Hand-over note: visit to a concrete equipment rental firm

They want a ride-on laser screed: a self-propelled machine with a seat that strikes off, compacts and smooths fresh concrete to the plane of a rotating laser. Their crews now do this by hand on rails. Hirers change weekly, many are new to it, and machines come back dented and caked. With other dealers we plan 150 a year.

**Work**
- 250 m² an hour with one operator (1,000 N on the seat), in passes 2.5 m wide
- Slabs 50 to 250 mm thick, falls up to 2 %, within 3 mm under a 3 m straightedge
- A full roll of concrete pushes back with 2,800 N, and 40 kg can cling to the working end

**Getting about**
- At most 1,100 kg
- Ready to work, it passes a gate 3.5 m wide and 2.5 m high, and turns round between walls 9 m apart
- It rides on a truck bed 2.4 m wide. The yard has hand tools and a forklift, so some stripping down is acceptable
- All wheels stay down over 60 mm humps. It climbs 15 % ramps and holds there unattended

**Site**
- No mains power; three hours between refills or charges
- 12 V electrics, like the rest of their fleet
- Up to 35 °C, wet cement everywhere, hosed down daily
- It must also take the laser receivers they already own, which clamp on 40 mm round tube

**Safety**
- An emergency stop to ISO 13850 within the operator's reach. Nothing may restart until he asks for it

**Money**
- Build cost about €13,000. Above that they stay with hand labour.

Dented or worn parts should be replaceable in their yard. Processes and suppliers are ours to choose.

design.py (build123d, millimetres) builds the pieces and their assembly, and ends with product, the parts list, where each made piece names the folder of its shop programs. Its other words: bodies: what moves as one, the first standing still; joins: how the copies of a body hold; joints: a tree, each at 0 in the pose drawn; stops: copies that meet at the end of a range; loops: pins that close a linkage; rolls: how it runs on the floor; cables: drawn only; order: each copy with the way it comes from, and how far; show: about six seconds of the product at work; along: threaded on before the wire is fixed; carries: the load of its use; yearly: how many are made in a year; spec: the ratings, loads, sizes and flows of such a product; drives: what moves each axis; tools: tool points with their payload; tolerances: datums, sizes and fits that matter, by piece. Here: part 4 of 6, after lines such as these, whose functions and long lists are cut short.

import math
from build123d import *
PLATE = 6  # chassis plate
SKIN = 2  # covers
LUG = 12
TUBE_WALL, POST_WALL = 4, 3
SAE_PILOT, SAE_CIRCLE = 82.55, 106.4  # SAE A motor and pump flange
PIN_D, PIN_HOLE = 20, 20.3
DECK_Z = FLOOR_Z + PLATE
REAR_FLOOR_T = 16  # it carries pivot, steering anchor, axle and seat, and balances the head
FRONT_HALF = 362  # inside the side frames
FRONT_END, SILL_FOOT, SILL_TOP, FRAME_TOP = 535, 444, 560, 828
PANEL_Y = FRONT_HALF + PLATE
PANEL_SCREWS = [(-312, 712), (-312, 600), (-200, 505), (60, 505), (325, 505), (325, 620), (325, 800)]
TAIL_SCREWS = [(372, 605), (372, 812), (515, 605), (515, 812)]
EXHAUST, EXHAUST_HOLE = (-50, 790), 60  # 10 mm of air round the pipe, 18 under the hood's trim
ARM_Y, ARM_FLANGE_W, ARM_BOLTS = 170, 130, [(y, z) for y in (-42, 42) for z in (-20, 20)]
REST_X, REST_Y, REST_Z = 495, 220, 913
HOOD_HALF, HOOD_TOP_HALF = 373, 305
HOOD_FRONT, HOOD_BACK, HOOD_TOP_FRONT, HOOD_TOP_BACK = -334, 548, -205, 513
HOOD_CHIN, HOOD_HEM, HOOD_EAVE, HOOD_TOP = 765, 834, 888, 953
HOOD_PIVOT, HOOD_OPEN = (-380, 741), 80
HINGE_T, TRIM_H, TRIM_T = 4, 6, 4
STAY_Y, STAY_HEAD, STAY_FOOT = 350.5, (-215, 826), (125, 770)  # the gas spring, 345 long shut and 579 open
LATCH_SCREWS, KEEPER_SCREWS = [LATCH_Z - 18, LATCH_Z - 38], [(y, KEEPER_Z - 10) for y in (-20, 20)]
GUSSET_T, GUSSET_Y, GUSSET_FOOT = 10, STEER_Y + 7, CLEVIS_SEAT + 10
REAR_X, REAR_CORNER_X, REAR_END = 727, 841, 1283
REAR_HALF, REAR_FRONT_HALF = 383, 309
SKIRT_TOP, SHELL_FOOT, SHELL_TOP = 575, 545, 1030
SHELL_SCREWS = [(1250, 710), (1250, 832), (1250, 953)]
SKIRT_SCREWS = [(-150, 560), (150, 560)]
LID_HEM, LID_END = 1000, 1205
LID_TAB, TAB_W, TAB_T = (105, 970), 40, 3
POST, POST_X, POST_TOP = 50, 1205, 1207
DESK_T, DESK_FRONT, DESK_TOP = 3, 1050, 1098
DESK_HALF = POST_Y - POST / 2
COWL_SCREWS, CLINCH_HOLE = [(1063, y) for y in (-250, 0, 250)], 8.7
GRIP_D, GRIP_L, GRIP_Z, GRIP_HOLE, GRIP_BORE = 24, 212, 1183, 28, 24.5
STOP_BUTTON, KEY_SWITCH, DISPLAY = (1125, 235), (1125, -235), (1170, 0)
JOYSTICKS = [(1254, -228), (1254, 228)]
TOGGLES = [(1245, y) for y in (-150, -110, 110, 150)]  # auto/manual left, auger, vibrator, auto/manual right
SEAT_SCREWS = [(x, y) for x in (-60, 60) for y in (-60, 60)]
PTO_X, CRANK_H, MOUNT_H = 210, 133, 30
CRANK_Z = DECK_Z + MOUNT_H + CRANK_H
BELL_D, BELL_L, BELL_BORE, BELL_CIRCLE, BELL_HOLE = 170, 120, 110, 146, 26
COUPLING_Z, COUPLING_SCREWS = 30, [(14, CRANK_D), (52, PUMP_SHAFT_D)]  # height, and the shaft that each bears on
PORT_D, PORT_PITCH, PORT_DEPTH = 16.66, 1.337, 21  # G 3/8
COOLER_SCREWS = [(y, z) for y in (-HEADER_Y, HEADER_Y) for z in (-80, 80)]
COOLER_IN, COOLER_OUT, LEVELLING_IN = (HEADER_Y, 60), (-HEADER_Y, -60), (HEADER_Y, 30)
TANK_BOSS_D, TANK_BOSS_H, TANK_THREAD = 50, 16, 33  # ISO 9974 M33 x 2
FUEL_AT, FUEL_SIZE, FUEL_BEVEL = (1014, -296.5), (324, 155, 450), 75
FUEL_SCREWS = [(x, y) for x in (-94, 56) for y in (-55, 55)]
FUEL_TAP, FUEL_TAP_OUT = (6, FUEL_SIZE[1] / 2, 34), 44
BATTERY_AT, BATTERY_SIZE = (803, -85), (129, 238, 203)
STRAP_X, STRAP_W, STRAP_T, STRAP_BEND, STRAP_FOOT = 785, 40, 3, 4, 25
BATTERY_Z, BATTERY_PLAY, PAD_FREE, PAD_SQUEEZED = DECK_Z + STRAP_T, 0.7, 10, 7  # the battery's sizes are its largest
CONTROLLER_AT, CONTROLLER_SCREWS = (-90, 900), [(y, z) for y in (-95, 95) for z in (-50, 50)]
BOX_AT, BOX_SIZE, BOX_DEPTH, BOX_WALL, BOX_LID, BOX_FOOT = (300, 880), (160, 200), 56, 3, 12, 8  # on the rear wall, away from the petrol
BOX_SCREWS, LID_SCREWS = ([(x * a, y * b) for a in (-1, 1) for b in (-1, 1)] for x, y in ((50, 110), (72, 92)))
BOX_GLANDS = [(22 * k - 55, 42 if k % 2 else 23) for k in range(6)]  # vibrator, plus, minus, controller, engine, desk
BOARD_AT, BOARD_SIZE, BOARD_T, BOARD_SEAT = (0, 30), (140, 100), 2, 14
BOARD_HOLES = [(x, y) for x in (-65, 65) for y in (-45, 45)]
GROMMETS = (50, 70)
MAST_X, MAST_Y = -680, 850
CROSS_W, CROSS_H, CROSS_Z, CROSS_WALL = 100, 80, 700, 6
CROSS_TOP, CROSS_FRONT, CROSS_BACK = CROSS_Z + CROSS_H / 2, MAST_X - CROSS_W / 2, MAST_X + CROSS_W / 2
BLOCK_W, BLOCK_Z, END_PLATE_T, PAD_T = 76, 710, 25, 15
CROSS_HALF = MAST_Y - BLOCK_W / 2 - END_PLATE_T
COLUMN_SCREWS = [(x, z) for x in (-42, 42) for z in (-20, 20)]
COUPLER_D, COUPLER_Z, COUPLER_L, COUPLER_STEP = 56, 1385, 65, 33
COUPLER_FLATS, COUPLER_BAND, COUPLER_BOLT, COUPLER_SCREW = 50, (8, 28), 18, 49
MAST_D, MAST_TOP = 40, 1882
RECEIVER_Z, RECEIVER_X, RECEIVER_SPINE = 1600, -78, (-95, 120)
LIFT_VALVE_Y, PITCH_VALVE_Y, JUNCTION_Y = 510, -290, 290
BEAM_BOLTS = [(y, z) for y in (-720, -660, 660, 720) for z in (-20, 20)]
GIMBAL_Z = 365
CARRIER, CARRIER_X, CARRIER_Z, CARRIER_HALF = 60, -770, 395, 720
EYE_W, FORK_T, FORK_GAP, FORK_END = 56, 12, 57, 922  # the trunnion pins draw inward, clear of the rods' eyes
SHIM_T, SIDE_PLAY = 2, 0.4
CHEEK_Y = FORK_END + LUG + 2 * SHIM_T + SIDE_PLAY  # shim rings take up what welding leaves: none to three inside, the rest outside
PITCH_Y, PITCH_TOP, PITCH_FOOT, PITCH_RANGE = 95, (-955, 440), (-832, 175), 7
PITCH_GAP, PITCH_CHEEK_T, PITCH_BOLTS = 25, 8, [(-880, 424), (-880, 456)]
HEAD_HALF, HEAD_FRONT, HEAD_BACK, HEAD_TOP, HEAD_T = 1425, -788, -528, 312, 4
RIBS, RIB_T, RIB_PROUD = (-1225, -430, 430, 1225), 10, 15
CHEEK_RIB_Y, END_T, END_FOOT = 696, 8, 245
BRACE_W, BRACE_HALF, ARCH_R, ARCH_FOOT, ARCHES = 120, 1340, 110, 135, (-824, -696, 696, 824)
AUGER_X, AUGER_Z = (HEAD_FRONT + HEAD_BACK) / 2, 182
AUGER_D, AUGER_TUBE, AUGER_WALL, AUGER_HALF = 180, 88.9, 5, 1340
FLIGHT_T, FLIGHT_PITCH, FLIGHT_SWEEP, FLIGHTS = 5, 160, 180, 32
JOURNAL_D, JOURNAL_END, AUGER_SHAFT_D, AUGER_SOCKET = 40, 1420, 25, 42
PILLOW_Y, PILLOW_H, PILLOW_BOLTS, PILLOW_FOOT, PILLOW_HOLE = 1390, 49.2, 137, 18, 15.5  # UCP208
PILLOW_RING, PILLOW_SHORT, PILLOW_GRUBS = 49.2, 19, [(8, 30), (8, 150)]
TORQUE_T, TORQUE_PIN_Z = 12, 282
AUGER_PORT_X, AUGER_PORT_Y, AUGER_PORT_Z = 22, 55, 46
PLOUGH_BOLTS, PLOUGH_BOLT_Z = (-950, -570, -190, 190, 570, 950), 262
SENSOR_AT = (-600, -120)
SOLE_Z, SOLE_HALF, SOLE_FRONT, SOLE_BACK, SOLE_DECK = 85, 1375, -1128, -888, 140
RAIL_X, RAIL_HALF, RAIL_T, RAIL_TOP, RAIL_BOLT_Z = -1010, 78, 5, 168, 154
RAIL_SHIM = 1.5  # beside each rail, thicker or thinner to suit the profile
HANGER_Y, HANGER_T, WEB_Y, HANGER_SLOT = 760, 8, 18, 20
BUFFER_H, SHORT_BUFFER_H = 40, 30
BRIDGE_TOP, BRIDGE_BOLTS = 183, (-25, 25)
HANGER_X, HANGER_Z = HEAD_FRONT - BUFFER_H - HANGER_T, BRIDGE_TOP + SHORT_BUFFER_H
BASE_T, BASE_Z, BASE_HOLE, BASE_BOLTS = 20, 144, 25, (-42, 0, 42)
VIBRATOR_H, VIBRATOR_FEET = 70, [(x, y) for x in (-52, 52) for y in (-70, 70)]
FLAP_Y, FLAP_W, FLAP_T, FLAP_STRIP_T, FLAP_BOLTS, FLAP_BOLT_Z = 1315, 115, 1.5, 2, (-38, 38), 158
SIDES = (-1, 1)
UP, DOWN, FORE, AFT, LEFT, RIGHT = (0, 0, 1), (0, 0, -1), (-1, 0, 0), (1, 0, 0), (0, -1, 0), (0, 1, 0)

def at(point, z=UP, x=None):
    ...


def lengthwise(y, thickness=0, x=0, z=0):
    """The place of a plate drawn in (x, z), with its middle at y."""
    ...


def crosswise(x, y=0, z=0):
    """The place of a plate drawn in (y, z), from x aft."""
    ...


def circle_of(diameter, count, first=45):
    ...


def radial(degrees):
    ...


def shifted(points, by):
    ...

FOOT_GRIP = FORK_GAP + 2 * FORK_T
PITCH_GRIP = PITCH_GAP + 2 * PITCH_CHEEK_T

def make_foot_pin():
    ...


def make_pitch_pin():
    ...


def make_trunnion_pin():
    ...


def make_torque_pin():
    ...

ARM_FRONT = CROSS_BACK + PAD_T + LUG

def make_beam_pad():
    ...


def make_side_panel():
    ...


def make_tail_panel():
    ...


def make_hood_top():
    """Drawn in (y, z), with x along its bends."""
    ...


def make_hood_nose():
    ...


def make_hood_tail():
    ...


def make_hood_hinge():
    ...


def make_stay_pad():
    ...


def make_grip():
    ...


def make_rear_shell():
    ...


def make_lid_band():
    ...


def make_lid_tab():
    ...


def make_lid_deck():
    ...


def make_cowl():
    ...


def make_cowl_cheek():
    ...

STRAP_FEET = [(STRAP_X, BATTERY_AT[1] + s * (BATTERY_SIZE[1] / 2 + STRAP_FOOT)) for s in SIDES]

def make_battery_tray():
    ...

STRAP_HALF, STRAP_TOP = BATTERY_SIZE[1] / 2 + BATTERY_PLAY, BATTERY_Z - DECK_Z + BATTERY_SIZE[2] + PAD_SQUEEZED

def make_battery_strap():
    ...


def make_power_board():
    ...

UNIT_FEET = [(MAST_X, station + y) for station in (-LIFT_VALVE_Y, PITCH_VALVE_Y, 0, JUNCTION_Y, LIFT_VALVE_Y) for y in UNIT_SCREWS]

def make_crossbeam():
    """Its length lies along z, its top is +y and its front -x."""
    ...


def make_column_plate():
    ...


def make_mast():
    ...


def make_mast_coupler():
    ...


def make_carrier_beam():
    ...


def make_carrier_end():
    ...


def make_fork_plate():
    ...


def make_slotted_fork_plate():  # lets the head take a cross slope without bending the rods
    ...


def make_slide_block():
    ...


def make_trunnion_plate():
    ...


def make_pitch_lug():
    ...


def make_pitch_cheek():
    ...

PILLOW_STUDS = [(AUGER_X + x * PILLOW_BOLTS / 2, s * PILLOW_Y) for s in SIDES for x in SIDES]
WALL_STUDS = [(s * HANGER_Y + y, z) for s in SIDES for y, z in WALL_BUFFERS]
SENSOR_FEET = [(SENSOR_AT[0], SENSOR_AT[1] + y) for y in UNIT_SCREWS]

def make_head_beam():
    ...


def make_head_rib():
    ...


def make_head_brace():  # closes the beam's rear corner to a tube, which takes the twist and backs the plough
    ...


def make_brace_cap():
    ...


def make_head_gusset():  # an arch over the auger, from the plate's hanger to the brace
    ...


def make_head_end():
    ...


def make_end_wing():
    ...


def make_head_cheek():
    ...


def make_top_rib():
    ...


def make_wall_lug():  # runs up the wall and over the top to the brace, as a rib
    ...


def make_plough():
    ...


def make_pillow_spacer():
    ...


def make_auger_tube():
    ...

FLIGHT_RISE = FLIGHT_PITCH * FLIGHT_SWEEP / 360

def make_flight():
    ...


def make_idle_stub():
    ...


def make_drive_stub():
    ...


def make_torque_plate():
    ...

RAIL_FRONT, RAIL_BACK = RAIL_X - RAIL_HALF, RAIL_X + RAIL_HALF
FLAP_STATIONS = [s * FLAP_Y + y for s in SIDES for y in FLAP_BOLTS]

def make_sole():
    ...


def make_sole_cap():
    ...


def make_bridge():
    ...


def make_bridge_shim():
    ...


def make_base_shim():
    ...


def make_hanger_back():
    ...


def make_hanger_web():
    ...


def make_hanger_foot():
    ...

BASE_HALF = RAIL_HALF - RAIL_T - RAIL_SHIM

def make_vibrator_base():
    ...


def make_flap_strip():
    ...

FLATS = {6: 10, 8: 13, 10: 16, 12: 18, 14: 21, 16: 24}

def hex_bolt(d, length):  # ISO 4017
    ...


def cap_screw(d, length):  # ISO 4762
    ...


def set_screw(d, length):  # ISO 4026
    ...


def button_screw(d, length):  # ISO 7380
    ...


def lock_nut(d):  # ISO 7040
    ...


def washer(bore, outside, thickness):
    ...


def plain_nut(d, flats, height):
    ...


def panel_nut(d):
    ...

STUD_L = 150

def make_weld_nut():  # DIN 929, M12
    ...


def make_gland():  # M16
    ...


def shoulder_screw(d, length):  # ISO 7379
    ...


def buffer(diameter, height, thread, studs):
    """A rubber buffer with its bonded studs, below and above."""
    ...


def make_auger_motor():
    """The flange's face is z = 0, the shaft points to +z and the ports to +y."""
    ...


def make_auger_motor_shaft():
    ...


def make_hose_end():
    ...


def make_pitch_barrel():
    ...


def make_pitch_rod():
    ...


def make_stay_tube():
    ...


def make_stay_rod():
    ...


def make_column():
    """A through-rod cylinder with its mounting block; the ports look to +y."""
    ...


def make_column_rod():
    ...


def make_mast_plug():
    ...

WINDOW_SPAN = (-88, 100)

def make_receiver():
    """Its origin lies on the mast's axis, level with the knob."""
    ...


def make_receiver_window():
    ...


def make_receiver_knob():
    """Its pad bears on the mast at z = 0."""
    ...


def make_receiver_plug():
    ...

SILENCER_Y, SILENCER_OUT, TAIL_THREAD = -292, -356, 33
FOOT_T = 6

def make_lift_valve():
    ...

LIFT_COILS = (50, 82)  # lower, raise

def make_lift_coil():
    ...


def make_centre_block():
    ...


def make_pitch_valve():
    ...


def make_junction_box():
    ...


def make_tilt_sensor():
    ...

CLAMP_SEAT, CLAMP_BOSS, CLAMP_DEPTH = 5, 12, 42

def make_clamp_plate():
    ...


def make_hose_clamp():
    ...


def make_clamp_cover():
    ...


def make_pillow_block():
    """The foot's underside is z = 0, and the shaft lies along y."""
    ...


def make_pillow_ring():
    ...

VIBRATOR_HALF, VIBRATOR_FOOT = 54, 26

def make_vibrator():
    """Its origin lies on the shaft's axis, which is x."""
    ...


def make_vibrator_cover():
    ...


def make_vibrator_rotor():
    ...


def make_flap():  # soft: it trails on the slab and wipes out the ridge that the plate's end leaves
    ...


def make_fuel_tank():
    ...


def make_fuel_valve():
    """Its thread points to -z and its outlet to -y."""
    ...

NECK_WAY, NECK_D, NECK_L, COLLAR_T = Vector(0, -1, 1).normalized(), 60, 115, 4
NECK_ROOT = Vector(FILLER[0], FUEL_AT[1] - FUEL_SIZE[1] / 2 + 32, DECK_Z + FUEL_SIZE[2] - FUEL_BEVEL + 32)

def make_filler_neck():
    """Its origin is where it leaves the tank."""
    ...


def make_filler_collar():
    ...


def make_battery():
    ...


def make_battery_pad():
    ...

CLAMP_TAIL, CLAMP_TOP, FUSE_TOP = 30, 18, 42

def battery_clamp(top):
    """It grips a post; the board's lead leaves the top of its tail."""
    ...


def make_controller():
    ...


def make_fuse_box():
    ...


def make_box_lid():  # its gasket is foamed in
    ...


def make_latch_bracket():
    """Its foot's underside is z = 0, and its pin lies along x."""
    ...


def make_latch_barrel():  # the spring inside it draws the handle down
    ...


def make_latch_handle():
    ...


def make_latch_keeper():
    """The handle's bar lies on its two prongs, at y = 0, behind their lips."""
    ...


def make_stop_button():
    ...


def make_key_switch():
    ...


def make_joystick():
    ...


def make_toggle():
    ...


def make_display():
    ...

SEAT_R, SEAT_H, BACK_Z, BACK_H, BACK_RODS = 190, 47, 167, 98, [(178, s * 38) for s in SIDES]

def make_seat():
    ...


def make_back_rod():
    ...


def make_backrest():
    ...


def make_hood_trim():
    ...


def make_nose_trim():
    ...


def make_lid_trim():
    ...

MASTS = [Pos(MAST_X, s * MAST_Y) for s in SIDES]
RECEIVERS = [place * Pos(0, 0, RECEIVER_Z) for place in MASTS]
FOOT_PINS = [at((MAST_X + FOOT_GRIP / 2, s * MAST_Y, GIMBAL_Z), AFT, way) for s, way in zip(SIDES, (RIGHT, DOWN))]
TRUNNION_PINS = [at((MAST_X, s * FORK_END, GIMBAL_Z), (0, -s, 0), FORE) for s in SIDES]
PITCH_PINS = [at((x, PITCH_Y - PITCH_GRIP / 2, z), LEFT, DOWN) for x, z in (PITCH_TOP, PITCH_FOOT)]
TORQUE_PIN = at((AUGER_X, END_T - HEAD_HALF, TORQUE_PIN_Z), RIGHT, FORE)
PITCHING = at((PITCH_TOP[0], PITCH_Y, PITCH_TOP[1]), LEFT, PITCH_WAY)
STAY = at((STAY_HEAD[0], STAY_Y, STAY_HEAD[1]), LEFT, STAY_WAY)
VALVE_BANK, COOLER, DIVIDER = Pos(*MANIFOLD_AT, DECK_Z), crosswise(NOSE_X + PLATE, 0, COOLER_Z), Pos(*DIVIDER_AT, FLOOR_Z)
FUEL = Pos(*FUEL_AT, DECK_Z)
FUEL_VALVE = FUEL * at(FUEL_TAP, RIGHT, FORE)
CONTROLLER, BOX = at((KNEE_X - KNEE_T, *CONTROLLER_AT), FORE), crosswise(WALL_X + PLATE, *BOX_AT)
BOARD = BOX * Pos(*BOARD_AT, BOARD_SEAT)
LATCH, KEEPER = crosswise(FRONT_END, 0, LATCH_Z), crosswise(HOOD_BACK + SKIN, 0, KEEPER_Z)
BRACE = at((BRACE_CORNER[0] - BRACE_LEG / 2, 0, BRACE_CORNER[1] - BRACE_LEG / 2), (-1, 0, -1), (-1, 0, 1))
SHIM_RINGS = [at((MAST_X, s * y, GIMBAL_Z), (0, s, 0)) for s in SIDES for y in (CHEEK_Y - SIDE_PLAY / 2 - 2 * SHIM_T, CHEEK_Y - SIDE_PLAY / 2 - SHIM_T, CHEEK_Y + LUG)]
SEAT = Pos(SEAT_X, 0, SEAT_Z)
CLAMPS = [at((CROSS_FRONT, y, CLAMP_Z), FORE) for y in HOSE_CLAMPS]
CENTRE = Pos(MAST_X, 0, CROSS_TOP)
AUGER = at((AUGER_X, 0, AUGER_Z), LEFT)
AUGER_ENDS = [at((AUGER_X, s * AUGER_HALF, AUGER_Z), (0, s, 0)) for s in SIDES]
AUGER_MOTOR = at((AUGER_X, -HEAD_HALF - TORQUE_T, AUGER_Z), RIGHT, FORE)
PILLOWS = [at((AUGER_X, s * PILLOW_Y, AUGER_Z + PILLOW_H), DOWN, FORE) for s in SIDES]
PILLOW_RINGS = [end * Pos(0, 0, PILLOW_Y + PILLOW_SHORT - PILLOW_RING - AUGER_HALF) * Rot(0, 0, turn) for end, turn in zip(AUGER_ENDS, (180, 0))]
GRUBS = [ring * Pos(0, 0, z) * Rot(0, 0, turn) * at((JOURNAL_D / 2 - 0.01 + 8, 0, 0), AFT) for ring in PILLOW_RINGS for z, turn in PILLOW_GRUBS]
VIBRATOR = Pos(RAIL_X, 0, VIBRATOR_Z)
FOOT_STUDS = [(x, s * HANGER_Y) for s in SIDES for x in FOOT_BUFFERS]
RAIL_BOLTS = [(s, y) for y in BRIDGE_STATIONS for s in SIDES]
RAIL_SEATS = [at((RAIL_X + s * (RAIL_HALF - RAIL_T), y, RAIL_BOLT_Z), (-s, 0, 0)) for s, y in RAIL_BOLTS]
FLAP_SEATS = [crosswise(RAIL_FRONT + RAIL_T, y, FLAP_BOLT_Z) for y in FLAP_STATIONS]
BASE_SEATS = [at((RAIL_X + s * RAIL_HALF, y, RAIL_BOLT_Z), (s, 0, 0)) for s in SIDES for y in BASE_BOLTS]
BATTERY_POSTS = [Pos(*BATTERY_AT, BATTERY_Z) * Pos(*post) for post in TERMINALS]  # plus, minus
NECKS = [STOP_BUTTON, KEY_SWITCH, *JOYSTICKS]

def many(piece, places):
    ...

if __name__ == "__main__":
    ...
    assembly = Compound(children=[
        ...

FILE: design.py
        *many(hex_bolt(8, 16), [Pos(*p, DECK_Z + STRAP_T) for p in STRAP_FEET]),  # Floor bolt
        FUEL * make_fuel_tank(),  # Fuel tank-1
        FUEL_VALVE * make_fuel_valve(),  # Fuel valve-1
        *many(hex_bolt(8, 30), [FUEL * at((*p, -REAR_FLOOR_T), DOWN) for p in FUEL_SCREWS]),  # Fuel tank bolt
        at(NECK_ROOT, tuple(NECK_WAY)) * make_filler_neck(),  # Filler neck-1
        make_filler_collar(),  # Filler collar-1
        Pos(*BATTERY_AT, DECK_Z) * make_battery_tray(),  # Battery tray-1
        Pos(*BATTERY_AT, BATTERY_Z) * make_battery(),  # Battery-1
        Pos(STRAP_X, BATTERY_AT[1], DECK_Z) * make_battery_strap(),  # Battery strap-1
        Pos(STRAP_X, BATTERY_AT[1], DECK_Z + STRAP_TOP) * make_battery_pad(),  # Battery pad-1
        BATTERY_POSTS[0] * battery_clamp(FUSE_TOP),  # Fused battery clamp-1
        BATTERY_POSTS[1] * battery_clamp(CLAMP_TOP),  # Battery clamp-1
        CONTROLLER * make_controller(),  # Laser controller-1
        *many(button_screw(6, 10), [CONTROLLER * Pos(*p, FOOT_T) for p in CONTROLLER_SCREWS]),  # Controller screw
        BOX * make_fuse_box(),  # Fuse box-1
        *many(hex_bolt(6, 12), [BOX * Pos(*p, FOOT_T - 1) for p in BOX_SCREWS]),  # Box bolt
        *many(make_gland(), [BOX * at((x, -BOX_SIZE[1] / 2, z), LEFT) for x, z in BOX_GLANDS]),  # Cable gland
        BOX * at((0, 0, BOX_DEPTH + BOX_LID), DOWN) * make_box_lid(),  # Box lid-1
        *many(cap_screw(4, 20), [BOX * Pos(*p, BOX_DEPTH + BOX_LID) for p in LID_SCREWS]),  # Box lid screw
        BOARD * make_power_board(),  # Power board-1
        *many(cap_screw(3, 8), [BOARD * Pos(*p, BOARD_T) for p in BOARD_HOLES]),  # Board screw
        Pos(*STOP_BUTTON, DESK_TOP) * make_stop_button(),  # Emergency stop button-1
        Pos(*KEY_SWITCH, DESK_TOP) * make_key_switch(),  # Key switch-1
        *many(make_joystick(), [Pos(*p, DESK_TOP) for p in JOYSTICKS]),  # Joystick
        *many(panel_nut(22), [at((*p, DESK_TOP - DESK_T), DOWN) for p in NECKS]),  # Panel nut
        *many(make_toggle(), [Pos(*p, DESK_TOP) for p in TOGGLES]),  # Toggle switch
        *many(panel_nut(12), [at((*p, DESK_TOP - DESK_T), DOWN) for p in TOGGLES]),  # Toggle nut
        Pos(*DISPLAY, DESK_TOP) * make_display(),  # Display-1
        at((*DISPLAY, DESK_TOP - DESK_T), DOWN) * panel_nut(52),  # Display nut-1
        *many(make_grip(), [at((POST_X, s * (REAR_HALF - PLATE - POST_WALL), GRIP_Z), (0, -s, 0)) for s in SIDES]),  # Grip
        *many(cap_screw(10, 25), [at((POST_X, s * REAR_HALF, GRIP_Z), (0, s, 0)) for s in SIDES]),  # Grip screw
        SEAT * make_seat(),  # Seat-1
        *many(make_back_rod(), [SEAT * Pos(x, y, 10) for x, y in BACK_RODS]),  # Backrest rod
        SEAT * Pos(0, 0, BACK_Z) * make_backrest(),  # Backrest-1
        *many(hex_bolt(8, 20), [SEAT * at((*p, -PLATE), DOWN) for p in SEAT_SCREWS]),  # Seat bolt

        make_rear_shell(),  # Rear shell-1
        *many(button_screw(6, 10), [at((x, s * (REAR_HALF + SKIN), z), (0, s, 0)) for s in SIDES for x, z in SHELL_SCREWS] + [at((REAR_X - SKIN, y, z), FORE) for y, z in SKIRT_SCREWS]),  # Shell screw with thread lock
        Pos(0, 0, LID_HEM) * make_lid_band(),  # Lid band-1
        Pos(0, 0, SHELL_TOP) * make_lid_deck(),  # Lid deck-1
        crosswise(REAR_X - SKIN - TAB_T, *LID_TAB) * make_lid_tab(),  # Lid tab-1
        make_cowl(),  # Cowl-1
        *many(make_cowl_cheek(), [lengthwise(s * (DESK_HALF + 1 + SKIN / 2), SKIN) for s in SIDES]),  # Cowl cheek
        Pos(0, 0, LID_HEM) * make_lid_trim(),  # Lid trim-1
        *many(button_screw(6, 10), [Pos(*p, DESK_TOP + SKIN) for p in COWL_SCREWS] + [at((REAR_X - SKIN - TAB_T, *LID_TAB), FORE)]),  # Cowl screw with thread lock
        *many(make_side_panel(), [lengthwise(s * (PANEL_Y + SKIN / 2), SKIN) for s in SIDES]),  # Side panel
        *many(make_tail_panel(), [lengthwise(s * (PANEL_Y + SKIN / 2), SKIN) for s in SIDES]),  # Tail panel
        *many(button_screw(6, 10), [at((x, s * (PANEL_Y + SKIN), z), (0, s, 0)) for s in SIDES for x, z in PANEL_SCREWS + TAIL_SCREWS]),  # Panel screw with thread lock
        *many(buffer(40, HOOD_TOP - REST_Z, 8, (23,)), [Pos(REST_X, s * REST_Y, REST_Z) for s in SIDES]),  # Hood rest
        *many(lock_nut(8), [at((REST_X, s * REST_Y, REST_Z - PLATE), DOWN) for s in SIDES]),  # Hood rest nut
        crosswise(0) * make_hood_top(),  # Hood top-1
        lengthwise(0) * make_hood_nose(),  # Hood nose-1
        lengthwise(0) * make_hood_tail(),  # Hood tail-1
        *many(make_hood_hinge(), [lengthwise(s * (HOOD_HALF + SKIN + HINGE_T / 2), HINGE_T, *HOOD_PIVOT) for s in SIDES]),  # Hood hinge
        *many(make_hood_trim(), [lengthwise(s * (HOOD_HALF + TRIM_T / 2), TRIM_T) for s in SIDES]),  # Hood trim
        Pos(HOOD_FRONT - TRIM_T / 2, 0, HOOD_CHIN) * make_nose_trim(),  # Nose trim-1
        *many(shoulder_screw(10, 12), [at((HOOD_PIVOT[0], s * PANEL_Y, HOOD_PIVOT[1]), (0, s, 0)) for s in SIDES]),  # Hinge screw with thread lock
        *many(plain_nut(8, FLATS[8], 6.8), [at((HOOD_PIVOT[0], s * FRONT_HALF, HOOD_PIVOT[1]), (0, -s, 0)) for s in SIDES]),  # Hinge nut
        LATCH * make_latch_bracket(),  # Latch bracket-1
        LATCH * make_latch_barrel(),  # Latch barrel-1
        LATCH * make_latch_handle(),  # Latch handle-1
        *many(button_screw(6, 10), [crosswise(FRONT_END + 3, 0, z) for z in LATCH_SCREWS]),  # Latch screw
        KEEPER * make_latch_keeper(),  # Latch keeper-1
        *many(button_screw(4, 10), [crosswise(HOOD_BACK + SKIN + 2, *p) for p in KEEPER_SCREWS]),  # Keeper screw
        *many(plain_nut(4, 7, 3.2), [at((HOOD_BACK, *p), FORE) for p in KEEPER_SCREWS]),  # Keeper nut
        lengthwise(HOOD_HALF - LUG / 2, LUG, *STAY_HEAD) * make_stay_pad(),  # Stay pad-1

        STAY * make_stay_tube(),  # Gas spring tube-1
        STAY * make_stay_rod(),  # Gas spring rod-1
        *many(shoulder_screw(8, 16), [at((x, y, z), LEFT) for (x, z), y in ((STAY_HEAD, HOOD_HALF - LUG), (STAY_FOOT, FRONT_HALF - PLATE))]),  # Stay screw with thread lock

        lengthwise(0, x=MAST_X, z=CROSS_Z) * make_crossbeam(),  # Crossbeam-1
        *many(make_beam_pad(), [crosswise(CROSS_BACK, s * ARM_Y, CROSS_Z) for s in SIDES]),  # Beam pad
        *many(hex_bolt(8, 16), [at((CROSS_FRONT, y, CROSS_Z + z), FORE) for y, z in BEAM_BOLTS]),  # Beam bolt
        *many(hex_bolt(12, 25), [crosswise(ARM_FRONT, s * ARM_Y + y, CROSS_Z + z) for s in SIDES for y, z in ARM_BOLTS]),  # Arm bolt
        *many(make_column_plate(), [lengthwise(s * (CROSS_HALF + END_PLATE_T / 2), END_PLATE_T, MAST_X, BLOCK_Z) for s in SIDES]),  # Column plate
        *many(make_column(), [place * Rot(0, 0, 90 + 90 * s) for place, s in zip(MASTS, SIDES)]),  # Column
        *many(make_column_rod(), MASTS),  # Column rod
        *many(cap_screw(12, 100), [at((MAST_X + x, s * (MAST_Y + BLOCK_W / 2), BLOCK_Z + z), (0, s, 0)) for s in SIDES for x, z in COLUMN_SCREWS]),  # Column screw
        *many(make_lift_valve(), [CENTRE * Pos(0, s * LIFT_VALVE_Y) for s in SIDES]),  # Lift valve
        *many(make_lift_coil(), [CENTRE * Pos(0, s * LIFT_VALVE_Y, z) for s in SIDES for z in LIFT_COILS]),  # Lift valve coil
        CENTRE * make_centre_block(),  # Centre block-1
        CENTRE * Pos(0, PITCH_VALVE_Y) * make_pitch_valve(),  # Pitch valve-1
        CENTRE * Pos(0, JUNCTION_Y) * make_junction_box(),  # Junction box-1
        *many(hex_bolt(6, 12), [Pos(*p, CROSS_TOP + FOOT_T) for p in UNIT_FEET]),  # Unit bolt
        *many(make_clamp_plate(), CLAMPS),  # Hose clamp plate
        *many(make_hose_clamp(), CLAMPS),  # Hose clamp
        *many(make_clamp_cover(), CLAMPS),  # Hose clamp cover
        *many(hex_bolt(8, 45), [place * Pos(0, 0, CLAMP_DEPTH + 5) for place in CLAMPS]),  # Clamp bolt
        *many(make_mast_coupler(), [place * Pos(0, 0, COUPLER_Z) for place in MASTS]),  # Mast coupler
        *many(cap_screw(8, 16), [place * crosswise(MAST_D / 2 + 16, 0, COUPLER_Z + COUPLER_SCREW) for place in MASTS]),  # Coupler screw
        *many(cap_screw(8, 65), [place * at((-COUPLER_FLATS / 2, 0, COUPLER_Z + COUPLER_BOLT), FORE) for place in MASTS]),  # Coupler bolt
        *many(lock_nut(8), [place * crosswise(COUPLER_FLATS / 2, 0, COUPLER_Z + COUPLER_BOLT) for place in MASTS]),  # Coupler nut
        *many(make_mast(), [place * Pos(0, 0, COUPLER_Z + COUPLER_STEP) for place in MASTS]),  # Mast
        *many(make_mast_plug(), [place * Pos(0, 0, MAST_TOP) for place in MASTS]),  # Mast plug
        *many(make_receiver(), RECEIVERS),  # Laser receiver
        *many(make_receiver_window(), RECEIVERS),  # Receiver window
        *many(make_receiver_knob(), [place * at((MAST_D / 2, 0, 0), AFT) for place in RECEIVERS]),  # Receiver knob
        *many(make_receiver_plug(), [place * Pos(RECEIVER_X, 0, WINDOW_SPAN[0] - 42) for place in RECEIVERS]),  # Receiver plug

        lengthwise(0, 2 * CARRIER_HALF, CARRIER_X, CARRIER_Z) * make_carrier_beam(),  # Carrier beam-1
        *many(make_carrier_end(), [lengthwise(s * (CARRIER_HALF + LUG / 2), LUG, MAST_X, GIMBAL_Z) for s in SIDES]),  # Carrier end
        *many(make_fork_plate(), [at((MAST_X + x, -MAST_Y, GIMBAL_Z), AFT, LEFT) for x in (-FOOT_GRIP / 2, FORK_GAP / 2)]),  # Fork plate
        *many(make_slotted_fork_plate(), [crosswise(MAST_X + x, MAST_Y, GIMBAL_Z) for x in (-FOOT_GRIP / 2, FORK_GAP / 2)]),  # Slotted fork plate
        *many(make_slide_block(), [crosswise(MAST_X + x, MAST_Y, GIMBAL_Z) for x in (-FOOT_GRIP / 2, EYE_W / 2)]),  # Slide block
        *many(make_trunnion_plate(), [lengthwise(s * (FORK_END + LUG / 2), LUG, MAST_X, GIMBAL_Z) for s in SIDES]),  # Trunnion plate
        lengthwise(PITCH_Y, PITCH_GAP) * make_pitch_lug(),  # Pitch lug-1
        *many(make_pitch_cheek(), [lengthwise(PITCH_Y + s * (PITCH_GAP + PITCH_CHEEK_T) / 2, PITCH_CHEEK_T) for s in SIDES]),  # Pitch cheek
        *many(hex_bolt(12, 60), [at((x, PITCH_Y - PITCH_GRIP / 2, z), LEFT) for x, z in PITCH_BOLTS]),  # Cheek bolt
        *many(lock_nut(12), [at((x, PITCH_Y + PITCH_GRIP / 2, z), RIGHT) for x, z in PITCH_BOLTS]),  # Cheek nut
        *many(make_foot_pin(), FOOT_PINS),  # Foot pin
        *many(make_trunnion_pin(), TRUNNION_PINS),  # Trunnion pin
        *many(washer(PIN_D, 28, SHIM_T), SHIM_RINGS),  # Shim ring
        *many(make_pitch_pin(), PITCH_PINS),  # Pitch pin
        PITCHING * make_pitch_barrel(),  # Pitch barrel-1
        PITCHING * make_pitch_rod(),  # Pitch rod-1

        make_head_beam(),  # Head beam-1
        *many(make_head_rib(), [lengthwise(y, RIB_T) for y in RIBS]),  # Head rib
        BRACE * make_head_brace(),  # Head brace-1
        *many(make_brace_cap(), [lengthwise(s * (BRACE_HALF + HEAD_T / 2), HEAD_T) for s in SIDES]),  # Brace cap
        *many(make_head_gusset(), [lengthwise(y, GUSSET_T) for y in ARCHES]),  # Head gusset
        *many(make_head_end(), [lengthwise(s * (HEAD_HALF - END_T / 2), END_T) for s in SIDES]),  # Head end
        lengthwise(HEAD_HALF + HEAD_T / 2, HEAD_T) * make_end_wing(),  # End wing-1
        *many(make_head_cheek(), [lengthwise(s * (CHEEK_Y + LUG / 2), LUG, MAST_X, GIMBAL_Z) for s in SIDES]),  # Head cheek
        *many(make_top_rib(), [lengthwise(s * CHEEK_RIB_Y, LUG, AUGER_X, HEAD_TOP) for s in SIDES]),  # Top rib
        *many(make_wall_lug(), [lengthwise(PITCH_Y + s * (PITCH_GAP + PITCH_CHEEK_T) / 2, PITCH_CHEEK_T, *PITCH_FOOT) for s in SIDES]),  # Wall lug
        make_plough(),  # Plough-1
        *many(hex_bolt(12, 25), [crosswise(HEAD_BACK + PLATE + 2.5, y, PLOUGH_BOLT_Z) for y in PLOUGH_BOLTS]),  # Plough bolt
        *many(washer(13, 24, 2.5), [crosswise(HEAD_BACK + PLATE, y, PLOUGH_BOLT_Z) for y in PLOUGH_BOLTS]),  # Plough washer
        *many(make_weld_nut(), [at((HEAD_BACK - HEAD_T, y, PLOUGH_BOLT_Z), FORE) for y in PLOUGH_BOLTS]),  # Plough nut
        Pos(*SENSOR_AT, HEAD_TOP) * make_tilt_sensor(),  # Tilt sensor-1
        *many(button_screw(4, 10), [Pos(*p, HEAD_TOP + FOOT_T) for p in SENSOR_FEET]),  # Sensor screw
        AUGER * Pos(0, 0, -AUGER_HALF) * make_auger_tube(),  # Auger tube-1
        *many(make_flight(), [AUGER * Pos(0, 0, FLIGHT_RISE * (k - FLIGHTS / 2)) * Rot(0, 0, FLIGHT_SWEEP * k) for k in range(FLIGHTS)]),  # Flight
        AUGER_ENDS[0] * make_drive_stub(),  # Drive stub-1
        AUGER_ENDS[1] * make_idle_stub(),  # Idle stub-1
        *many(make_pillow_block(), PILLOWS),  # Pillow block
        *many(make_pillow_ring(), PILLOW_RINGS),  # Pillow block ring
        *many(set_screw(8, 8), GRUBS),  # Ring screw
        *many(make_pillow_spacer(), [Pos(*p, AUGER_Z + PILLOW_H) for p in PILLOW_STUDS]),  # Pillow spacer
        *many(hex_bolt(14, 150), [at((*p, AUGER_Z + PILLOW_H - PILLOW_FOOT), DOWN, RIGHT) for p in PILLOW_STUDS]),  # Pillow bolt
        *many(lock_nut(14), [Pos(*p, HEAD_TOP) for p in PILLOW_STUDS]),  # Pillow nut
        lengthwise(-HEAD_HALF - TORQUE_T / 2, TORQUE_T, AUGER_X, AUGER_Z) * make_torque_plate(),  # Torque plate-1
        TORQUE_PIN * make_torque_pin(),  # Torque pin-1
        AUGER_MOTOR * make_auger_motor(),  # Auger motor-1
        AUGER_MOTOR * Rot(0, 0, 180) * make_auger_motor_shaft(),  # Auger motor shaft-1
        *many(cap_screw(12, 25), [AUGER_MOTOR * at((*p, -13), DOWN) for p in circle_of(SAE_CIRCLE, 2, 0)]),  # Auger motor screw
        *many(make_hose_end(), [AUGER_MOTOR * at((s * AUGER_PORT_X, AUGER_PORT_Z, -AUGER_PORT_Y), RIGHT) for s in SIDES] + [COOLER * at((*LEVELLING_IN, 0), DOWN)]),  # Hose end

        lengthwise(0) * make_sole(),  # Vibrating plate-1
        *many(make_sole_cap(), [lengthwise(s * (SOLE_HALF + 2), 4) for s in SIDES]),  # Plate cap
        *many(make_bridge(), [Pos(RAIL_X, s * HANGER_Y) for s in SIDES]),  # Bridge
        *many(make_bridge_shim(), [crosswise(x, s * HANGER_Y, RAIL_BOLT_Z) for s in SIDES for x in (RAIL_FRONT - RAIL_SHIM, RAIL_BACK)]),  # Bridge shim
        *many(hex_bolt(8, 25), [at((RAIL_X + s * (RAIL_HALF + RAIL_SHIM + PLATE), y, RAIL_BOLT_Z), (s, 0, 0)) for s, y in RAIL_BOLTS]),  # Bridge bolt
        *many(washer(8.4, 16, 1.6), RAIL_SEATS + FLAP_SEATS),  # Rail washer
        *many(lock_nut(8), [place * Pos(0, 0, 1.6) for place in RAIL_SEATS]),  # Bridge nut
        *many(buffer(40, SHORT_BUFFER_H, 8, (23, 23)), [Pos(*p, BRIDGE_TOP) for p in FOOT_STUDS]),  # Plate buffer
        *many(lock_nut(8), [at((*p, z), way) for z, way in ((BRIDGE_TOP - PLATE, DOWN), (HANGER_Z + HANGER_T, UP)) for p in FOOT_STUDS]),  # Plate buffer nut
        *many(make_hanger_foot(), [Pos(0, s * HANGER_Y, HANGER_Z) for s in SIDES]),  # Hanger foot
        *many(make_hanger_web(), [lengthwise(s * HANGER_Y + y, PLATE) for s in SIDES for y in (-WEB_Y, WEB_Y)]),  # Hanger web
        *many(make_hanger_back(), [crosswise(HANGER_X, s * HANGER_Y) for s in SIDES]),  # Hanger back
        *many(buffer(40, BUFFER_H, 8, (23, 23)), [at((HEAD_FRONT, y, z), FORE) for y, z in WALL_STUDS]),  # Wall buffer
        *many(washer(8.4, 16, 1.6), [at((HANGER_X, y, z), FORE) for y, z in WALL_STUDS]),  # Hanger washer
        *many(lock_nut(8), [at((x, y, z), way) for x, way in ((HEAD_FRONT + HEAD_T, AFT), (HANGER_X - 1.6, FORE)) for y, z in WALL_STUDS]),  # Wall buffer nut
        Pos(RAIL_X, 0, BASE_Z) * make_vibrator_base(),  # Vibrator base-1
        *many(make_base_shim(), [crosswise(RAIL_X + x, 0, RAIL_BOLT_Z) for x in (-BASE_HALF - RAIL_SHIM, BASE_HALF)]),  # Base shim
        *many(washer(10.5, 20, 2), BASE_SEATS),  # Base washer
        *many(hex_bolt(10, 25), [place * Pos(0, 0, 2) for place in BASE_SEATS]),  # Base bolt with thread lock
        VIBRATOR * make_vibrator(),  # Vibrator-1
        *many(make_vibrator_cover(), [VIBRATOR * at((s * VIBRATOR_HALF, 0, 0), (s, 0, 0)) for s in SIDES]),  # Vibrator cover
        VIBRATOR * make_vibrator_rotor(),  # Vibrator rotor-1
        *many(hex_bolt(10, 45), [VIBRATOR * Pos(*p, VIBRATOR_FOOT - VIBRATOR_H) for p in VIBRATOR_FEET]),  # Vibrator bolt with thread lock
        *many(make_flap(), [Pos(RAIL_FRONT, s * FLAP_Y) for s in SIDES]),  # Flap
        *many(make_flap_strip(), [crosswise(RAIL_FRONT - FLAP_T - FLAP_STRIP_T, s * FLAP_Y, FLAP_BOLT_Z) for s in SIDES]),  # Flap strip
        *many(hex_bolt(8, 25), [at((RAIL_FRONT - FLAP_T - FLAP_STRIP_T, y, FLAP_BOLT_Z), FORE) for y in FLAP_STATIONS]),  # Flap bolt
        *many(lock_nut(8), [place * Pos(0, 0, 1.6) for place in FLAP_SEATS]),  # Flap nut
    ])


# ======== The product ========

def n(piece, *numbers):
    """The names of copies; a range or a number each."""
    return [f"{piece}-{k}" for item in numbers for k in (item if isinstance(item, range) else [item])]


def each(**counts):
    """All copies of pieces, by their count; _ stands for a space."""
    return [name for piece, count in counts.items() for name in n(piece.replace("_", " "), range(1, count + 1))]


GREY, DARK, WHITE, SILVER, BLACK, BLUE, RED = "#69778e paint", "#39444d paint", "#f2eff1 paint", "#8e8e91 paint", "black paint", "#2b5c9e paint", "#d8232c paint"
STEEL, STRONG, SHEET, SHAFT, ALUMINIUM, ZINC = "mild steel S235", "structural steel S355", "steel DC01", "steel C45", "aluminium 6061-T6", "zinc steel"

MADE = [
    (STEEL, DARK, "Front pan, Side frame, Front bulkhead, Head arm, Nose rib, Arm flange, Upper pivot lug, Lower pivot lug, Lug backer, Steering clevis, Steering pad, Front gusset, Rear gusset, Stay arm, Axle saddle, Axle beam, Rear axle beam, Wheel plate, Rear floor, "
                  "Rear skirt, Pivot pad, Boss lug, Pivot boss, Swing boss, Swing hanger, Desk post, Post cap, Post wing, Rear wall, Desk, Spine, Seat post, Seat plate, Battery tray, Bearing housing, "
                  "Steering stop, Pin keeper, Wing plate, Knee well, Knee roof"),
    (STEEL, GREY, "Crossbeam, Beam pad, Column plate, Carrier beam, Carrier end, Fork plate, Slotted fork plate, Trunnion plate, Pitch lug, Pitch cheek, Head beam, Head rib, Head gusset, Head end, End wing, "
                  "Head cheek, Top rib, Wall lug, Torque plate, Hanger foot, Hanger web, Hanger back, Head brace, Brace cap"),
    (STEEL, "#6d7074 paint", "Mast"),
    (STEEL, BLACK, "Tank bottom, Tank top, Tank end, Tank boss, Tank pad, Cleanout ring, Cleanout cover, Battery strap, Bridge, Vibrator base, Flap strip, Auger tube, Flight"),
    (STEEL, SILVER, "Wheel hub"),
    (STEEL, WHITE, "Stay pad"),
    (STEEL, ZINC, "End washer, Eye spacer, Pillow spacer, Mast coupler"),
    (STRONG, GREY, "Plough"),
    (STRONG, SILVER, "Wheel disc"),
    (STRONG, BLACK, "Drive stub, Idle stub"),
    ("alloy steel 42CrMo4", ZINC, "Steering pin"),
    (SHEET, WHITE, "Rear shell, Lid band, Lid deck, Lid tab, Cowl, Cowl cheek, Side panel, Tail panel, Hood top, Hood nose, Hood tail, Hood hinge"),
    (SHAFT, ZINC, "Pivot pin, Swing pin, Drive pin, Foot pin, Trunnion pin, Pitch pin, Torque pin, Drive flange"),
    (SHAFT, "blackened steel", "Axle, Cone spacer"),
    (ALUMINIUM, "anodised aluminium", "Bell housing, Manifold"),
    (ALUMINIUM, "#c8324a paint", "Grip"),
    ("aluminium 6063-T6", GREY, "Vibrating plate"),
    ("aluminium 5052-H32", GREY, "Plate cap"),
    ("stainless steel 304", "stainless steel", "Bridge shim, Base shim"),
    ("phosphor bronze", "bronze", "Slide block"),
    ("FR4", "green", "Power board"),
]

# Every screw in a tapped hole goes in with medium thread lock, whether its name says so or not.
STANDARD = {
    "ISO4017 M16x35": "End bolt with thread lock", "ISO4017 M14x150": "Pillow bolt", "ISO4017 M12x25": "Arm bolt, Plough bolt", "ISO4017 M12x60": "Cheek bolt",
    "ISO4017 M10x30": "Housing bolt", "ISO4017 M10x45": "Vibrator bolt with thread lock", "ISO4017 M10x25": "Base bolt with thread lock", "ISO4017 M6x12": "Box bolt, Unit bolt", "ISO4017 M6x16": "Cooler bolt, Cleanout bolt",
    "ISO4017 M8x16": "Floor bolt, Beam bolt", "ISO4017 M8x20": "Manifold bolt, Seat bolt", "ISO4017 M8x25": "Bridge bolt, Flap bolt, Tank bolt", "ISO4017 M8x30": "Fuel tank bolt", "ISO4017 M8x45": "Clamp bolt",
    "ISO4762 M12x35": "Motor screw", "ISO4762 M12x25": "Auger motor screw", "ISO4762 M10x140": "Bell screw", "ISO4762 M12x100": "Column screw", "ISO4762 M10x25": "Grip screw",
    "ISO4762 M10x30": "Pump screw", "ISO4762 M6x65": "Divider screw", "ISO4762 M8x16": "Coupler screw", "ISO4762 M8x65": "Coupler bolt", "ISO4762 M5x100": "Valve screw", "ISO4032 M5": "Valve nut",
    "ISO4762 M4x20": "Box lid screw", "ISO4762 M3x8": "Board screw", "ISO7380 M4x10": "Sensor screw, Keeper screw",
    "ISO7380 M6x10": "Shell screw with thread lock, Cowl screw with thread lock, Panel screw with thread lock, Controller screw, Roof screw, Latch screw",
    "ISO7040 M8": "Bridge nut, Plate buffer nut, Wall buffer nut, Flap nut, Hood rest nut, Coupler nut", "ISO7040 M10": "Engine nut", "ISO7040 M12": "Cheek nut", "ISO7040 M14": "Pillow nut",
    "ISO4026 M6x16": "Coupling screw", "ISO4026 M8x8": "Ring screw", "ISO7089 M12": "Plough washer", "GLAND M16": "Cable gland",
    "ISO7089 M10": "Base washer", "ISO7089 M8": "Rail washer, Hanger washer", "ISO4032 M8": "Hinge nut", "ISO4032 M4": "Keeper nut", "CLINCH M6": "Cowl nut", "ORING 83x2.5": "Motor O-ring",
}
PLATED = ("ISO4017", "ISO7380", "ISO7040", "ISO4032", "ISO7089")


def thread(male, d, pitch, start, way, length):
    return {"male": male, "d": d, "pitch": pitch, "from": list(Vector(start)), "to": list(Vector(start) + Vector(way) * length)}


def unit(name, material, finish, grams, *threads):
    return {"bought": name, "material": material, "finish": finish, "grams": grams, **({"threads": list(threads)} if threads else {})}


def studs(d, pitch, height, *lengths):
    return [thread(True, d, pitch, (0, 0, z), way, length) for (z, way), length in zip(((0, DOWN), (height, UP)), lengths)]


def neck(d, pitch):
    return thread(True, d, pitch, (0, 0, 0), DOWN, 14)


ENGINE_NAME = "air-cooled V-twin petrol motor 688 cc, 16.5 kW at 3600 rpm, electric start, 12 V 26 A alternator"
PUMP_NAME = "triple gear pump 8 + 3 + 3 cc, SAE A, with relief valves at 140, 100 and 160 bar"
WHEEL_MOTOR = "orbital hydraulic motor 400 cc, 160 bar, 32 mm keyed shaft, high-pressure shaft seal, 80 bar crossover relief and spring-applied disc brake 450 N m"
AUGER_MOTOR_NAME = "orbital hydraulic motor 160 cc, 140 bar, SAE A, 25 mm keyed shaft"
COLUMN_NAME = "through-rod hydraulic cylinder 50/32 x 300, 100 bar, bronze guides and wipers, eye 20 H7 x 56"
STEERING_NAME, PITCH_NAME = "hydraulic cylinder 50/30 x 285, eyes for 25 mm pins, 180 bar", "hydraulic cylinder 40/22 x 77, 100 bar, eyes 20 H7"
VIBRATOR_NAME = "electric vibration motor 12 V 200 W, 4000 rpm, 2000 N"
RECEIVER_NAME = "360 degree laser receiver 10-30 V, position sensor with mast clamp"
LIFT_VALVE, SEAT_NAME, BEARING_NAME = "proportional valve 4/3, two coils 12 V 1.5 A, with load-holding checks", "operator's seat with backrest", "taper roller bearing 30207, 35 x 72 x 18.25"
PILLOW_NAME, CLAMP_NAME = "cast pillow block with a 40 mm insert ball bearing, C 29.6 kN", "twin hose clamp DIN 3015-3, 19 mm, with cover plate"
GAS_SPRING, LATCH_NAME = "gas spring with eyes 8/18, stroke 250, length 585, 350 N", "spring-loaded T-handle hood catch 100 mm, 80 N, on its bracket"

BOUGHT = {
    "Engine": unit(ENGINE_NAME, "aluminium", "aluminium", 31400, *(thread(False, 10, 1.5, (0, y, z), FORE, 26) for y, z in circle_of(BELL_CIRCLE, 4))),
    "Engine shroud": unit(ENGINE_NAME, "steel", BLACK, 7000),
    "Silencer": unit(ENGINE_NAME, "steel", "blackened steel", 4000, thread(False, TAIL_THREAD, 1.5, (EXHAUST[0] - PTO_X, SILENCER_OUT, EXHAUST[1] - CRANK_Z), RIGHT, 24)),
    "Crankshaft": unit(ENGINE_NAME, "steel", "bright steel", 2600),
    "Tail pipe": unit("spark arrester tail pipe M33 x 1.5 with heat shield", "steel", "blackened steel", 350, thread(True, TAIL_THREAD, 1.5, (0, 0, 0), DOWN, 18)),
    "Engine mount": unit("rubber buffer mount 50 x 30 M10, two studs 28 mm", "rubber", "black rubber", 150, *studs(10, 1.5, MOUNT_H, 28, 28)),
    "Coupling": unit("flexible jaw coupling 25.4 / 19.05 mm, keyed", "aluminium", "aluminium", 560, *(thread(False, 6, 1, (0, 32, z), LEFT, 32 - d / 2) for z, d in COUPLING_SCREWS)),
    "Pump": unit(PUMP_NAME, "aluminium", "aluminium", 6100), "Pump shaft": unit(PUMP_NAME, "steel", "bright steel", 600),
    "Solenoid valve": unit("proportional solenoid valve 4/3 NG6, closed centre, 12 V 2.5 A", "cast iron", BLUE, 1900),
    "Bypass valve": unit("proportional relief valve, NG6 sandwich plate P to T, open without current, 12 V 1.2 A", "steel", ZINC, 1600),
    "Auger inlet valve": unit("NG6 sandwich plate with a side port to P and a solenoid shut-off below it, open without current, 12 V 0.7 A", "steel", ZINC, 1600),
    "Crossover relief valve": unit("crossover relief valve, NG6 sandwich plate A to B, 100 bar", "steel", ZINC, 1400),
    "Pressure compensator": unit("meter-in pressure compensator, NG6 sandwich plate", "steel", ZINC, 1200),
    "Valve stud": unit("stud bolt M5 x 150, 10.9, for NG6 sandwich stacks", "alloy steel 10.9", "blackened steel", 22, thread(True, 5, 0.8, (0, 0, 0), DOWN, 20), thread(True, 5, 0.8, (0, 0, -STUD_L), UP, 12)),
    "Elbow": unit("hydraulic elbow adaptor G 3/8", "steel", ZINC, 90, thread(True, PORT_D, PORT_PITCH, (0, 0, 0), DOWN, 12)),
    "Oil cooler": unit("oil cooler 5 kW at 40 K, 60 L/min, with bypass check and air duct", "aluminium", "aluminium", 4800,
                       thread(False, 20.96, 1.814, (*LEVELLING_IN, 0), UP, 16), *(thread(False, 6, 1, (*p, 0), UP, 14) for p in COOLER_SCREWS)),
    "Flow divider": unit("flow divider 50/50 with solenoid bypass 12 V 1.2 A, counterbalance valves, brake-release shuttle and pressure sensor", "steel", ZINC, 4100),
    "Wheel motor": unit(WHEEL_MOTOR, "cast iron", BLUE, 13500), "Wheel motor shaft": unit(WHEEL_MOTOR, "steel", "bright steel", 850),
    "Bearing cup": unit(BEARING_NAME, "bearing steel 100Cr6", "ground steel", 106), "Bearing cone": unit(BEARING_NAME, "bearing steel 100Cr6", "ground steel", 214),
    "Hub seal": unit("rotary shaft seal 50 x 72 x 8, type AS, nbr", "rubber", "black rubber", 37),
    "Key": unit("parallel key DIN6885 A 10 x 8 x 45, steel C45", SHAFT, "bright steel", 27),
    "Rim": unit("steel wheel rim 1.85 x 19", STEEL, "#b4b4b6 paint", 4300),
    "Tyre": unit("solid lugged tyre 70/100-19, 450 kg", "rubber", "black rubber", 6800),
    "Bush": unit("flanged plain bush 40 x 44 x 30, flange 52, bronze", "phosphor bronze", "bronze", 80),
    **{name: unit(f"cable grommet for a {d} mm hole in 6 mm plate", "rubber NBR", "black rubber", 0.3 * d) for name, d in zip(("Small grommet", "Large grommet"), GROMMETS)},
    "Floor grommet": unit(f"rubber cable bush for a {GROMMETS[1]} mm hole in {REAR_FLOOR_T} mm plate", "rubber NBR", "black rubber", 32),
    "Grease nipple": unit("grease nipple M6, DIN 71412 A, straight", ZINC, ZINC, 3.1, thread(True, 6, 1, (0, 0, 0), DOWN, 5.5)),
    "R-clip": {**unit("R-clip 4 mm, for 16 to 20 mm pin, DIN11024, zinc-plated", "spring steel", ZINC, 18), "flexible": True},
    "Steering barrel": unit(STEERING_NAME, "steel", DARK, 4400), "Steering rod": unit(STEERING_NAME, "steel", "chrome", 2900),
    "Pitch barrel": unit(PITCH_NAME, "steel", GREY, 1900), "Pitch rod": unit(PITCH_NAME, "steel", "chrome", 900),
    "Column": unit(COLUMN_NAME, "steel", GREY, 12500), "Column rod": unit(COLUMN_NAME, "steel", "chrome", 7200),
    "Lift valve": unit(LIFT_VALVE, "aluminium", "aluminium", 1100), "Lift valve coil": unit(LIFT_VALVE, "steel", "black plastic", 480),
    "Centre block": unit("distributor block with relief cartridge and solenoid unloading valve 12 V 1.2 A", "aluminium", "aluminium", 1600),
    "Pitch valve": unit("proportional valve 4/3, two coils 12 V 1.5 A, with 1 L/min flow regulator and load-holding checks", "steel", BLACK, 1700),
    "Junction box": unit("sealed junction box with round connectors", "PA6-GF30", "black plastic", 450),
    "Tilt sensor": unit("two-axis tilt sensor 10-30 V", "aluminium", GREY, 300),
    "Hose clamp": unit(CLAMP_NAME, "PP", "#1f6b55 plastic", 40), "Hose clamp cover": unit(CLAMP_NAME, "steel", ZINC, 70),
    "Hose clamp plate": unit("weld plate DIN 3015-3 for a 19 mm twin clamp, M8", STEEL, GREY, 70, thread(False, 8, 1.25, (0, 0, 0), UP, CLAMP_BOSS)),
    "Hose end": unit("crimped hose end G 1/2", "steel", ZINC, 190, thread(True, 20.96, 1.814, (0, 0, 0), DOWN, 13)),
    "Auger motor": unit(AUGER_MOTOR_NAME, "cast iron", "#7886a0 paint", 6600, *(thread(False, 20.96, 1.814, (s * AUGER_PORT_X, AUGER_PORT_Z, -AUGER_PORT_Y), LEFT, 16) for s in SIDES)),
    "Auger motor shaft": unit(AUGER_MOTOR_NAME, "steel", "bright steel", 480),
    "Pillow block": unit(PILLOW_NAME, "cast iron", BLUE, 1720),
    "Pillow block ring": unit(PILLOW_NAME, "bearing steel 100Cr6", "bright steel", 279, *(thread(False, 8, 1.25, Vector(radial(turn)) * JOURNAL_D / 2 + (0, 0, z), radial(turn), 5.9) for z, turn in PILLOW_GRUBS)),
    "Vibrator": unit(VIBRATOR_NAME, "aluminium", RED, 5200), "Vibrator cover": unit(VIBRATOR_NAME, "stainless steel 304", "chrome", 260), "Vibrator rotor": unit(VIBRATOR_NAME, "steel", "bright steel", 2100),
    "Plate buffer": unit("rubber buffer mount 40 x 30 M8, two studs 23 mm, 70 Shore A", "rubber", "black rubber", 95, *studs(8, 1.25, SHORT_BUFFER_H, 23, 23)),
    "Wall buffer": unit("rubber buffer mount 40 x 40 M8, two studs 23 mm, 70 Shore A", "rubber", "black rubber", 107, *studs(8, 1.25, BUFFER_H, 23, 23)),
    "Flap": unit("soft polyurethane strip 115 x 1.5, cut to length and punched", "TPU", "#dcdae0 plastic", 36),
    "Gas spring tube": unit(GAS_SPRING, STEEL, BLACK, 182), "Gas spring rod": unit(GAS_SPRING, "steel", "chrome", 134),
    "Stay screw with thread lock": unit("shoulder screw 8 x 16, M6, ISO 7379, 12.9", "alloy steel 12.9", "blackened steel", 14, thread(True, 6, 1, (0, 0, 0), DOWN, 11)),
    "Hood rest": unit("rubber stop buffer 40 x 40 M8, one stud", "rubber", "black rubber", 80, *studs(8, 1.25, 0, 23)),
    "Hinge screw with thread lock": unit("shoulder screw 10 x 12, M8, ISO 7379, 12.9", "alloy steel 12.9", "blackened steel", 22, thread(True, 8, 1.25, (0, 0, 0), DOWN, 13)),
    "Hood trim": unit("rubber edge trim, 850 mm", "rubber EPDM", "black rubber", 25), "Nose trim": unit("rubber edge trim, 715 mm", "rubber EPDM", "black rubber", 22),
    "Lid trim": unit("rubber edge trim, 1630 mm", "rubber EPDM", "black rubber", 50),
    "Mast plug": unit("soft push-in cap for 40 x 3 tube", "TPE", "dark grey plastic", 18),
    "Laser receiver": unit(RECEIVER_NAME, "aluminium", "#2c2c2e paint", 1900, thread(False, 10, 1.5, (34, 0, 0), AFT, 22), thread(False, 16, 1, (RECEIVER_X, 0, WINDOW_SPAN[0] - 42), UP, 12)),
    "Receiver window": unit(RECEIVER_NAME, "PC", "#c41e3a plastic", 800),
    "Receiver knob": unit("star knob 54 with M10 thrust screw", "steel", "black plastic", 70, thread(True, 10, 1.5, (0, 0, 0), UP, 44)),
    "Receiver plug": unit("circular plug M16, 7 pins, keyed", "brass", "nickel", 50, thread(True, 16, 1, (0, 0, 0), UP, 10)),
    "Suction stub": unit("suction strainer M33 x 2 with a tail for a 25 mm hose", "steel", ZINC, 280, neck(TANK_THREAD, 2)),
    "Drain plug": unit("magnetic screw plug M33 x 2 with seal", "steel", ZINC, 120, neck(TANK_THREAD, 2)),
    "Sight glass": unit("oil sight glass M33 x 2 with thermometer", "aluminium", "aluminium", 55, neck(TANK_THREAD, 2)),
    "Cleanout gasket": unit("flange gasket 100 x 150 x 2, six holes", "rubber NBR", "black rubber", 24),
    "Return filter": unit("tank-top return filter M33 x 2 with down pipe, 10 micron, 60 L/min", "aluminium", "aluminium", 1200, neck(TANK_THREAD, 2)),
    "Breather cap": unit("filler breather cap M33 x 2", "PA6", "black plastic", 120, neck(TANK_THREAD, 2)),
    "Fuel tank": unit("petrol tank 20 litres", "HDPE", "black plastic", 2900, thread(False, 56, 3, NECK_ROOT - Vector(*FUEL_AT, DECK_Z), -NECK_WAY, 22), thread(False, 14, 1.5, FUEL_TAP, LEFT, 14),
                      *(thread(False, 8, 1.25, (*p, 0), UP, 18) for p in FUEL_SCREWS)),
    "Fuel valve": unit("solenoid fuel shut-off valve M14 x 1.5, 12 V 0.5 A, shut without current", "brass", "brass", 210, thread(True, 14, 1.5, (0, 0, 0), DOWN, 12)),
    "Filler neck": unit("screw-in fuel filler neck with vented cap", "HDPE", "black plastic", 230, thread(True, 56, 3, (0, 0, 0), DOWN, 18)),
    "Filler collar": unit("self-adhesive rubber collar for a 60 mm filler neck", "rubber NBR", "black rubber", 24),
    "Battery": unit("lead starter battery 12 V 45 Ah", "PP", "black plastic", 12500),
    "Battery pad": unit("self-adhesive EPDM foam strip 40 x 10, 220 mm", "foam", "black rubber", 12),
    "Battery clamp": unit("battery post clamp", "brass", "nickel", 90), "Fused battery clamp": unit("covered battery post clamp with a 50 A fuse for one branch", "brass", "red plastic", 140),
    "Laser controller": unit("mobile-hydraulics laser levelling controller 12 V, 20 valve outputs", "aluminium", "aluminium", 1100),
    "Fuse box": unit("die-cast box 160 x 200 x 56, IP66, with lugs and six M16 entries", "aluminium", DARK, 850, *(thread(False, 16, 1.5, (x, -BOX_SIZE[1] / 2, z), RIGHT, BOX_FOOT) for x, z in BOX_GLANDS),
                     *(thread(False, 3, 0.5, (*p, BOARD_SEAT), DOWN, 9) for p in shifted(BOARD_HOLES, BOARD_AT)), *(thread(False, 4, 0.7, (*p, BOX_DEPTH), DOWN, 12) for p in LID_SCREWS)),
    "Box lid": unit("die-cast lid 160 x 200 with gasket, IP66", "aluminium", DARK, 310),
    "Latch bracket": unit(LATCH_NAME, "stainless steel 304", "stainless steel", 38), "Latch barrel": unit(LATCH_NAME, "stainless steel 304", "stainless steel", 60),
    "Latch handle": unit(LATCH_NAME, "stainless steel 304", "stainless steel", 65), "Latch keeper": unit("keeper for a T-handle hood catch", "stainless steel 304", "stainless steel", 36),
    "Shim ring": unit("shim ring 20 x 28 x 2, steel, DIN 988", "steel", "bright steel", 4.7),
    "Plough nut": unit("weld nut M12, DIN 929", STEEL, GREY, 15, thread(False, 12, 1.75, (0, 0, 0), UP, 10)),
    "Emergency stop button": unit("emergency stop button 22 mm, 40 mm head, twist release, 2 NC", "PA6", "red plastic", 56, neck(22, 1.5)),
    "Key switch": unit("ignition key switch 22 mm, off-run-start", "zinc", "chrome", 80, neck(22, 1.5)),
    "Joystick": unit("two-axis Hall joystick 22 mm, 5 V", "PA6", "black plastic", 110, neck(22, 1.5)),
    "Toggle switch": unit("sealed toggle switch M12, 12 V 10 A", "brass", "black plastic", 25, neck(12, 0.75)),
    "Display": unit("levelling display with hour meter, 12 V", "PC", "black plastic", 380, neck(52, 1.5)),
    **{name: unit(f"panel nut M{d} x {pitch}", "brass", "nickel", d / 2, thread(False, d, pitch, (0, 0, 0), UP, 5)) for name, d, pitch in (("Panel nut", 22, 1.5), ("Toggle nut", 12, 0.75), ("Display nut", 52, 1.5))},
    "Seat": unit(SEAT_NAME, "steel", "#232a2b plastic", 3200, *(thread(False, 8, 1.25, (x, y, 0), UP, 20) for x, y in SEAT_SCREWS)),
    "Backrest rod": unit(SEAT_NAME, "steel", "chrome", 120), "Backrest": unit(SEAT_NAME, "steel", "#2c3338 plastic", 1500),
}

PIECES = {**{name: {"folder": name.lower().replace(" ", "_"), "material": material, "finish": finish} for material, finish, names in MADE for name in names.split(", ")},
          **{name: {"bought": size, **({"finish": ZINC} if size.split()[0] in PLATED else {})} for size, names in STANDARD.items() for name in names.split(", ")}, **BOUGHT}

# ---- What moves as one
WHEEL_NAMES = ["front left wheel", "front right wheel", "rear left wheel", "rear right wheel"]


def of_wheel(k, piece, count=1):
    return n(piece, range(count * (k - 1) + 1, count * k + 1))


def turning(k):
    singles = "Cone spacer, Axle, Drive flange, Wheel motor shaft, Wheel hub, Wheel disc, Rim, Tyre, Drive pin, R-clip, End washer, End bolt with thread lock"
    return of_wheel(k, "Bearing cone", 2) + of_wheel(k, "Key", 2) + [f"{piece}-{k}" for piece in singles.split(", ")]


def standing(k):
    return of_wheel(k, "Housing bolt", 4) + of_wheel(k, "Motor screw", 4) + of_wheel(k, "Bearing cup", 2) + [f"{piece}-{k}" for piece in ("Wheel plate", "Bearing housing", "Hub seal", "Motor O-ring", "Wheel motor")]


def rod_set(k):
    return [f"{piece}-{k}" for piece in ("Column rod", "Mast coupler", "Coupler screw", "Coupler bolt", "Coupler nut", "Mast", "Mast plug", "Foot pin")] + n("R-clip", 6 + k)


BODIES = {
    "front frame": ["Front pan-1"],
    "hood": each(Hood_top=1, Hood_nose=1, Hood_tail=1, Hood_hinge=2, Hood_trim=2, Nose_trim=1, Stay_pad=1, Stay_screw_with_thread_lock=1, Latch_keeper=1, Keeper_screw=2, Keeper_nut=2),
    "hood latch": ["Latch barrel-1"], "latch handle": ["Latch handle-1"],
    "stay rod": ["Gas spring rod-1"], "stay tube": ["Gas spring tube-1"],
    "crankshaft": each(Crankshaft=1, Coupling=1, Coupling_screw=2, Pump_shaft=1),
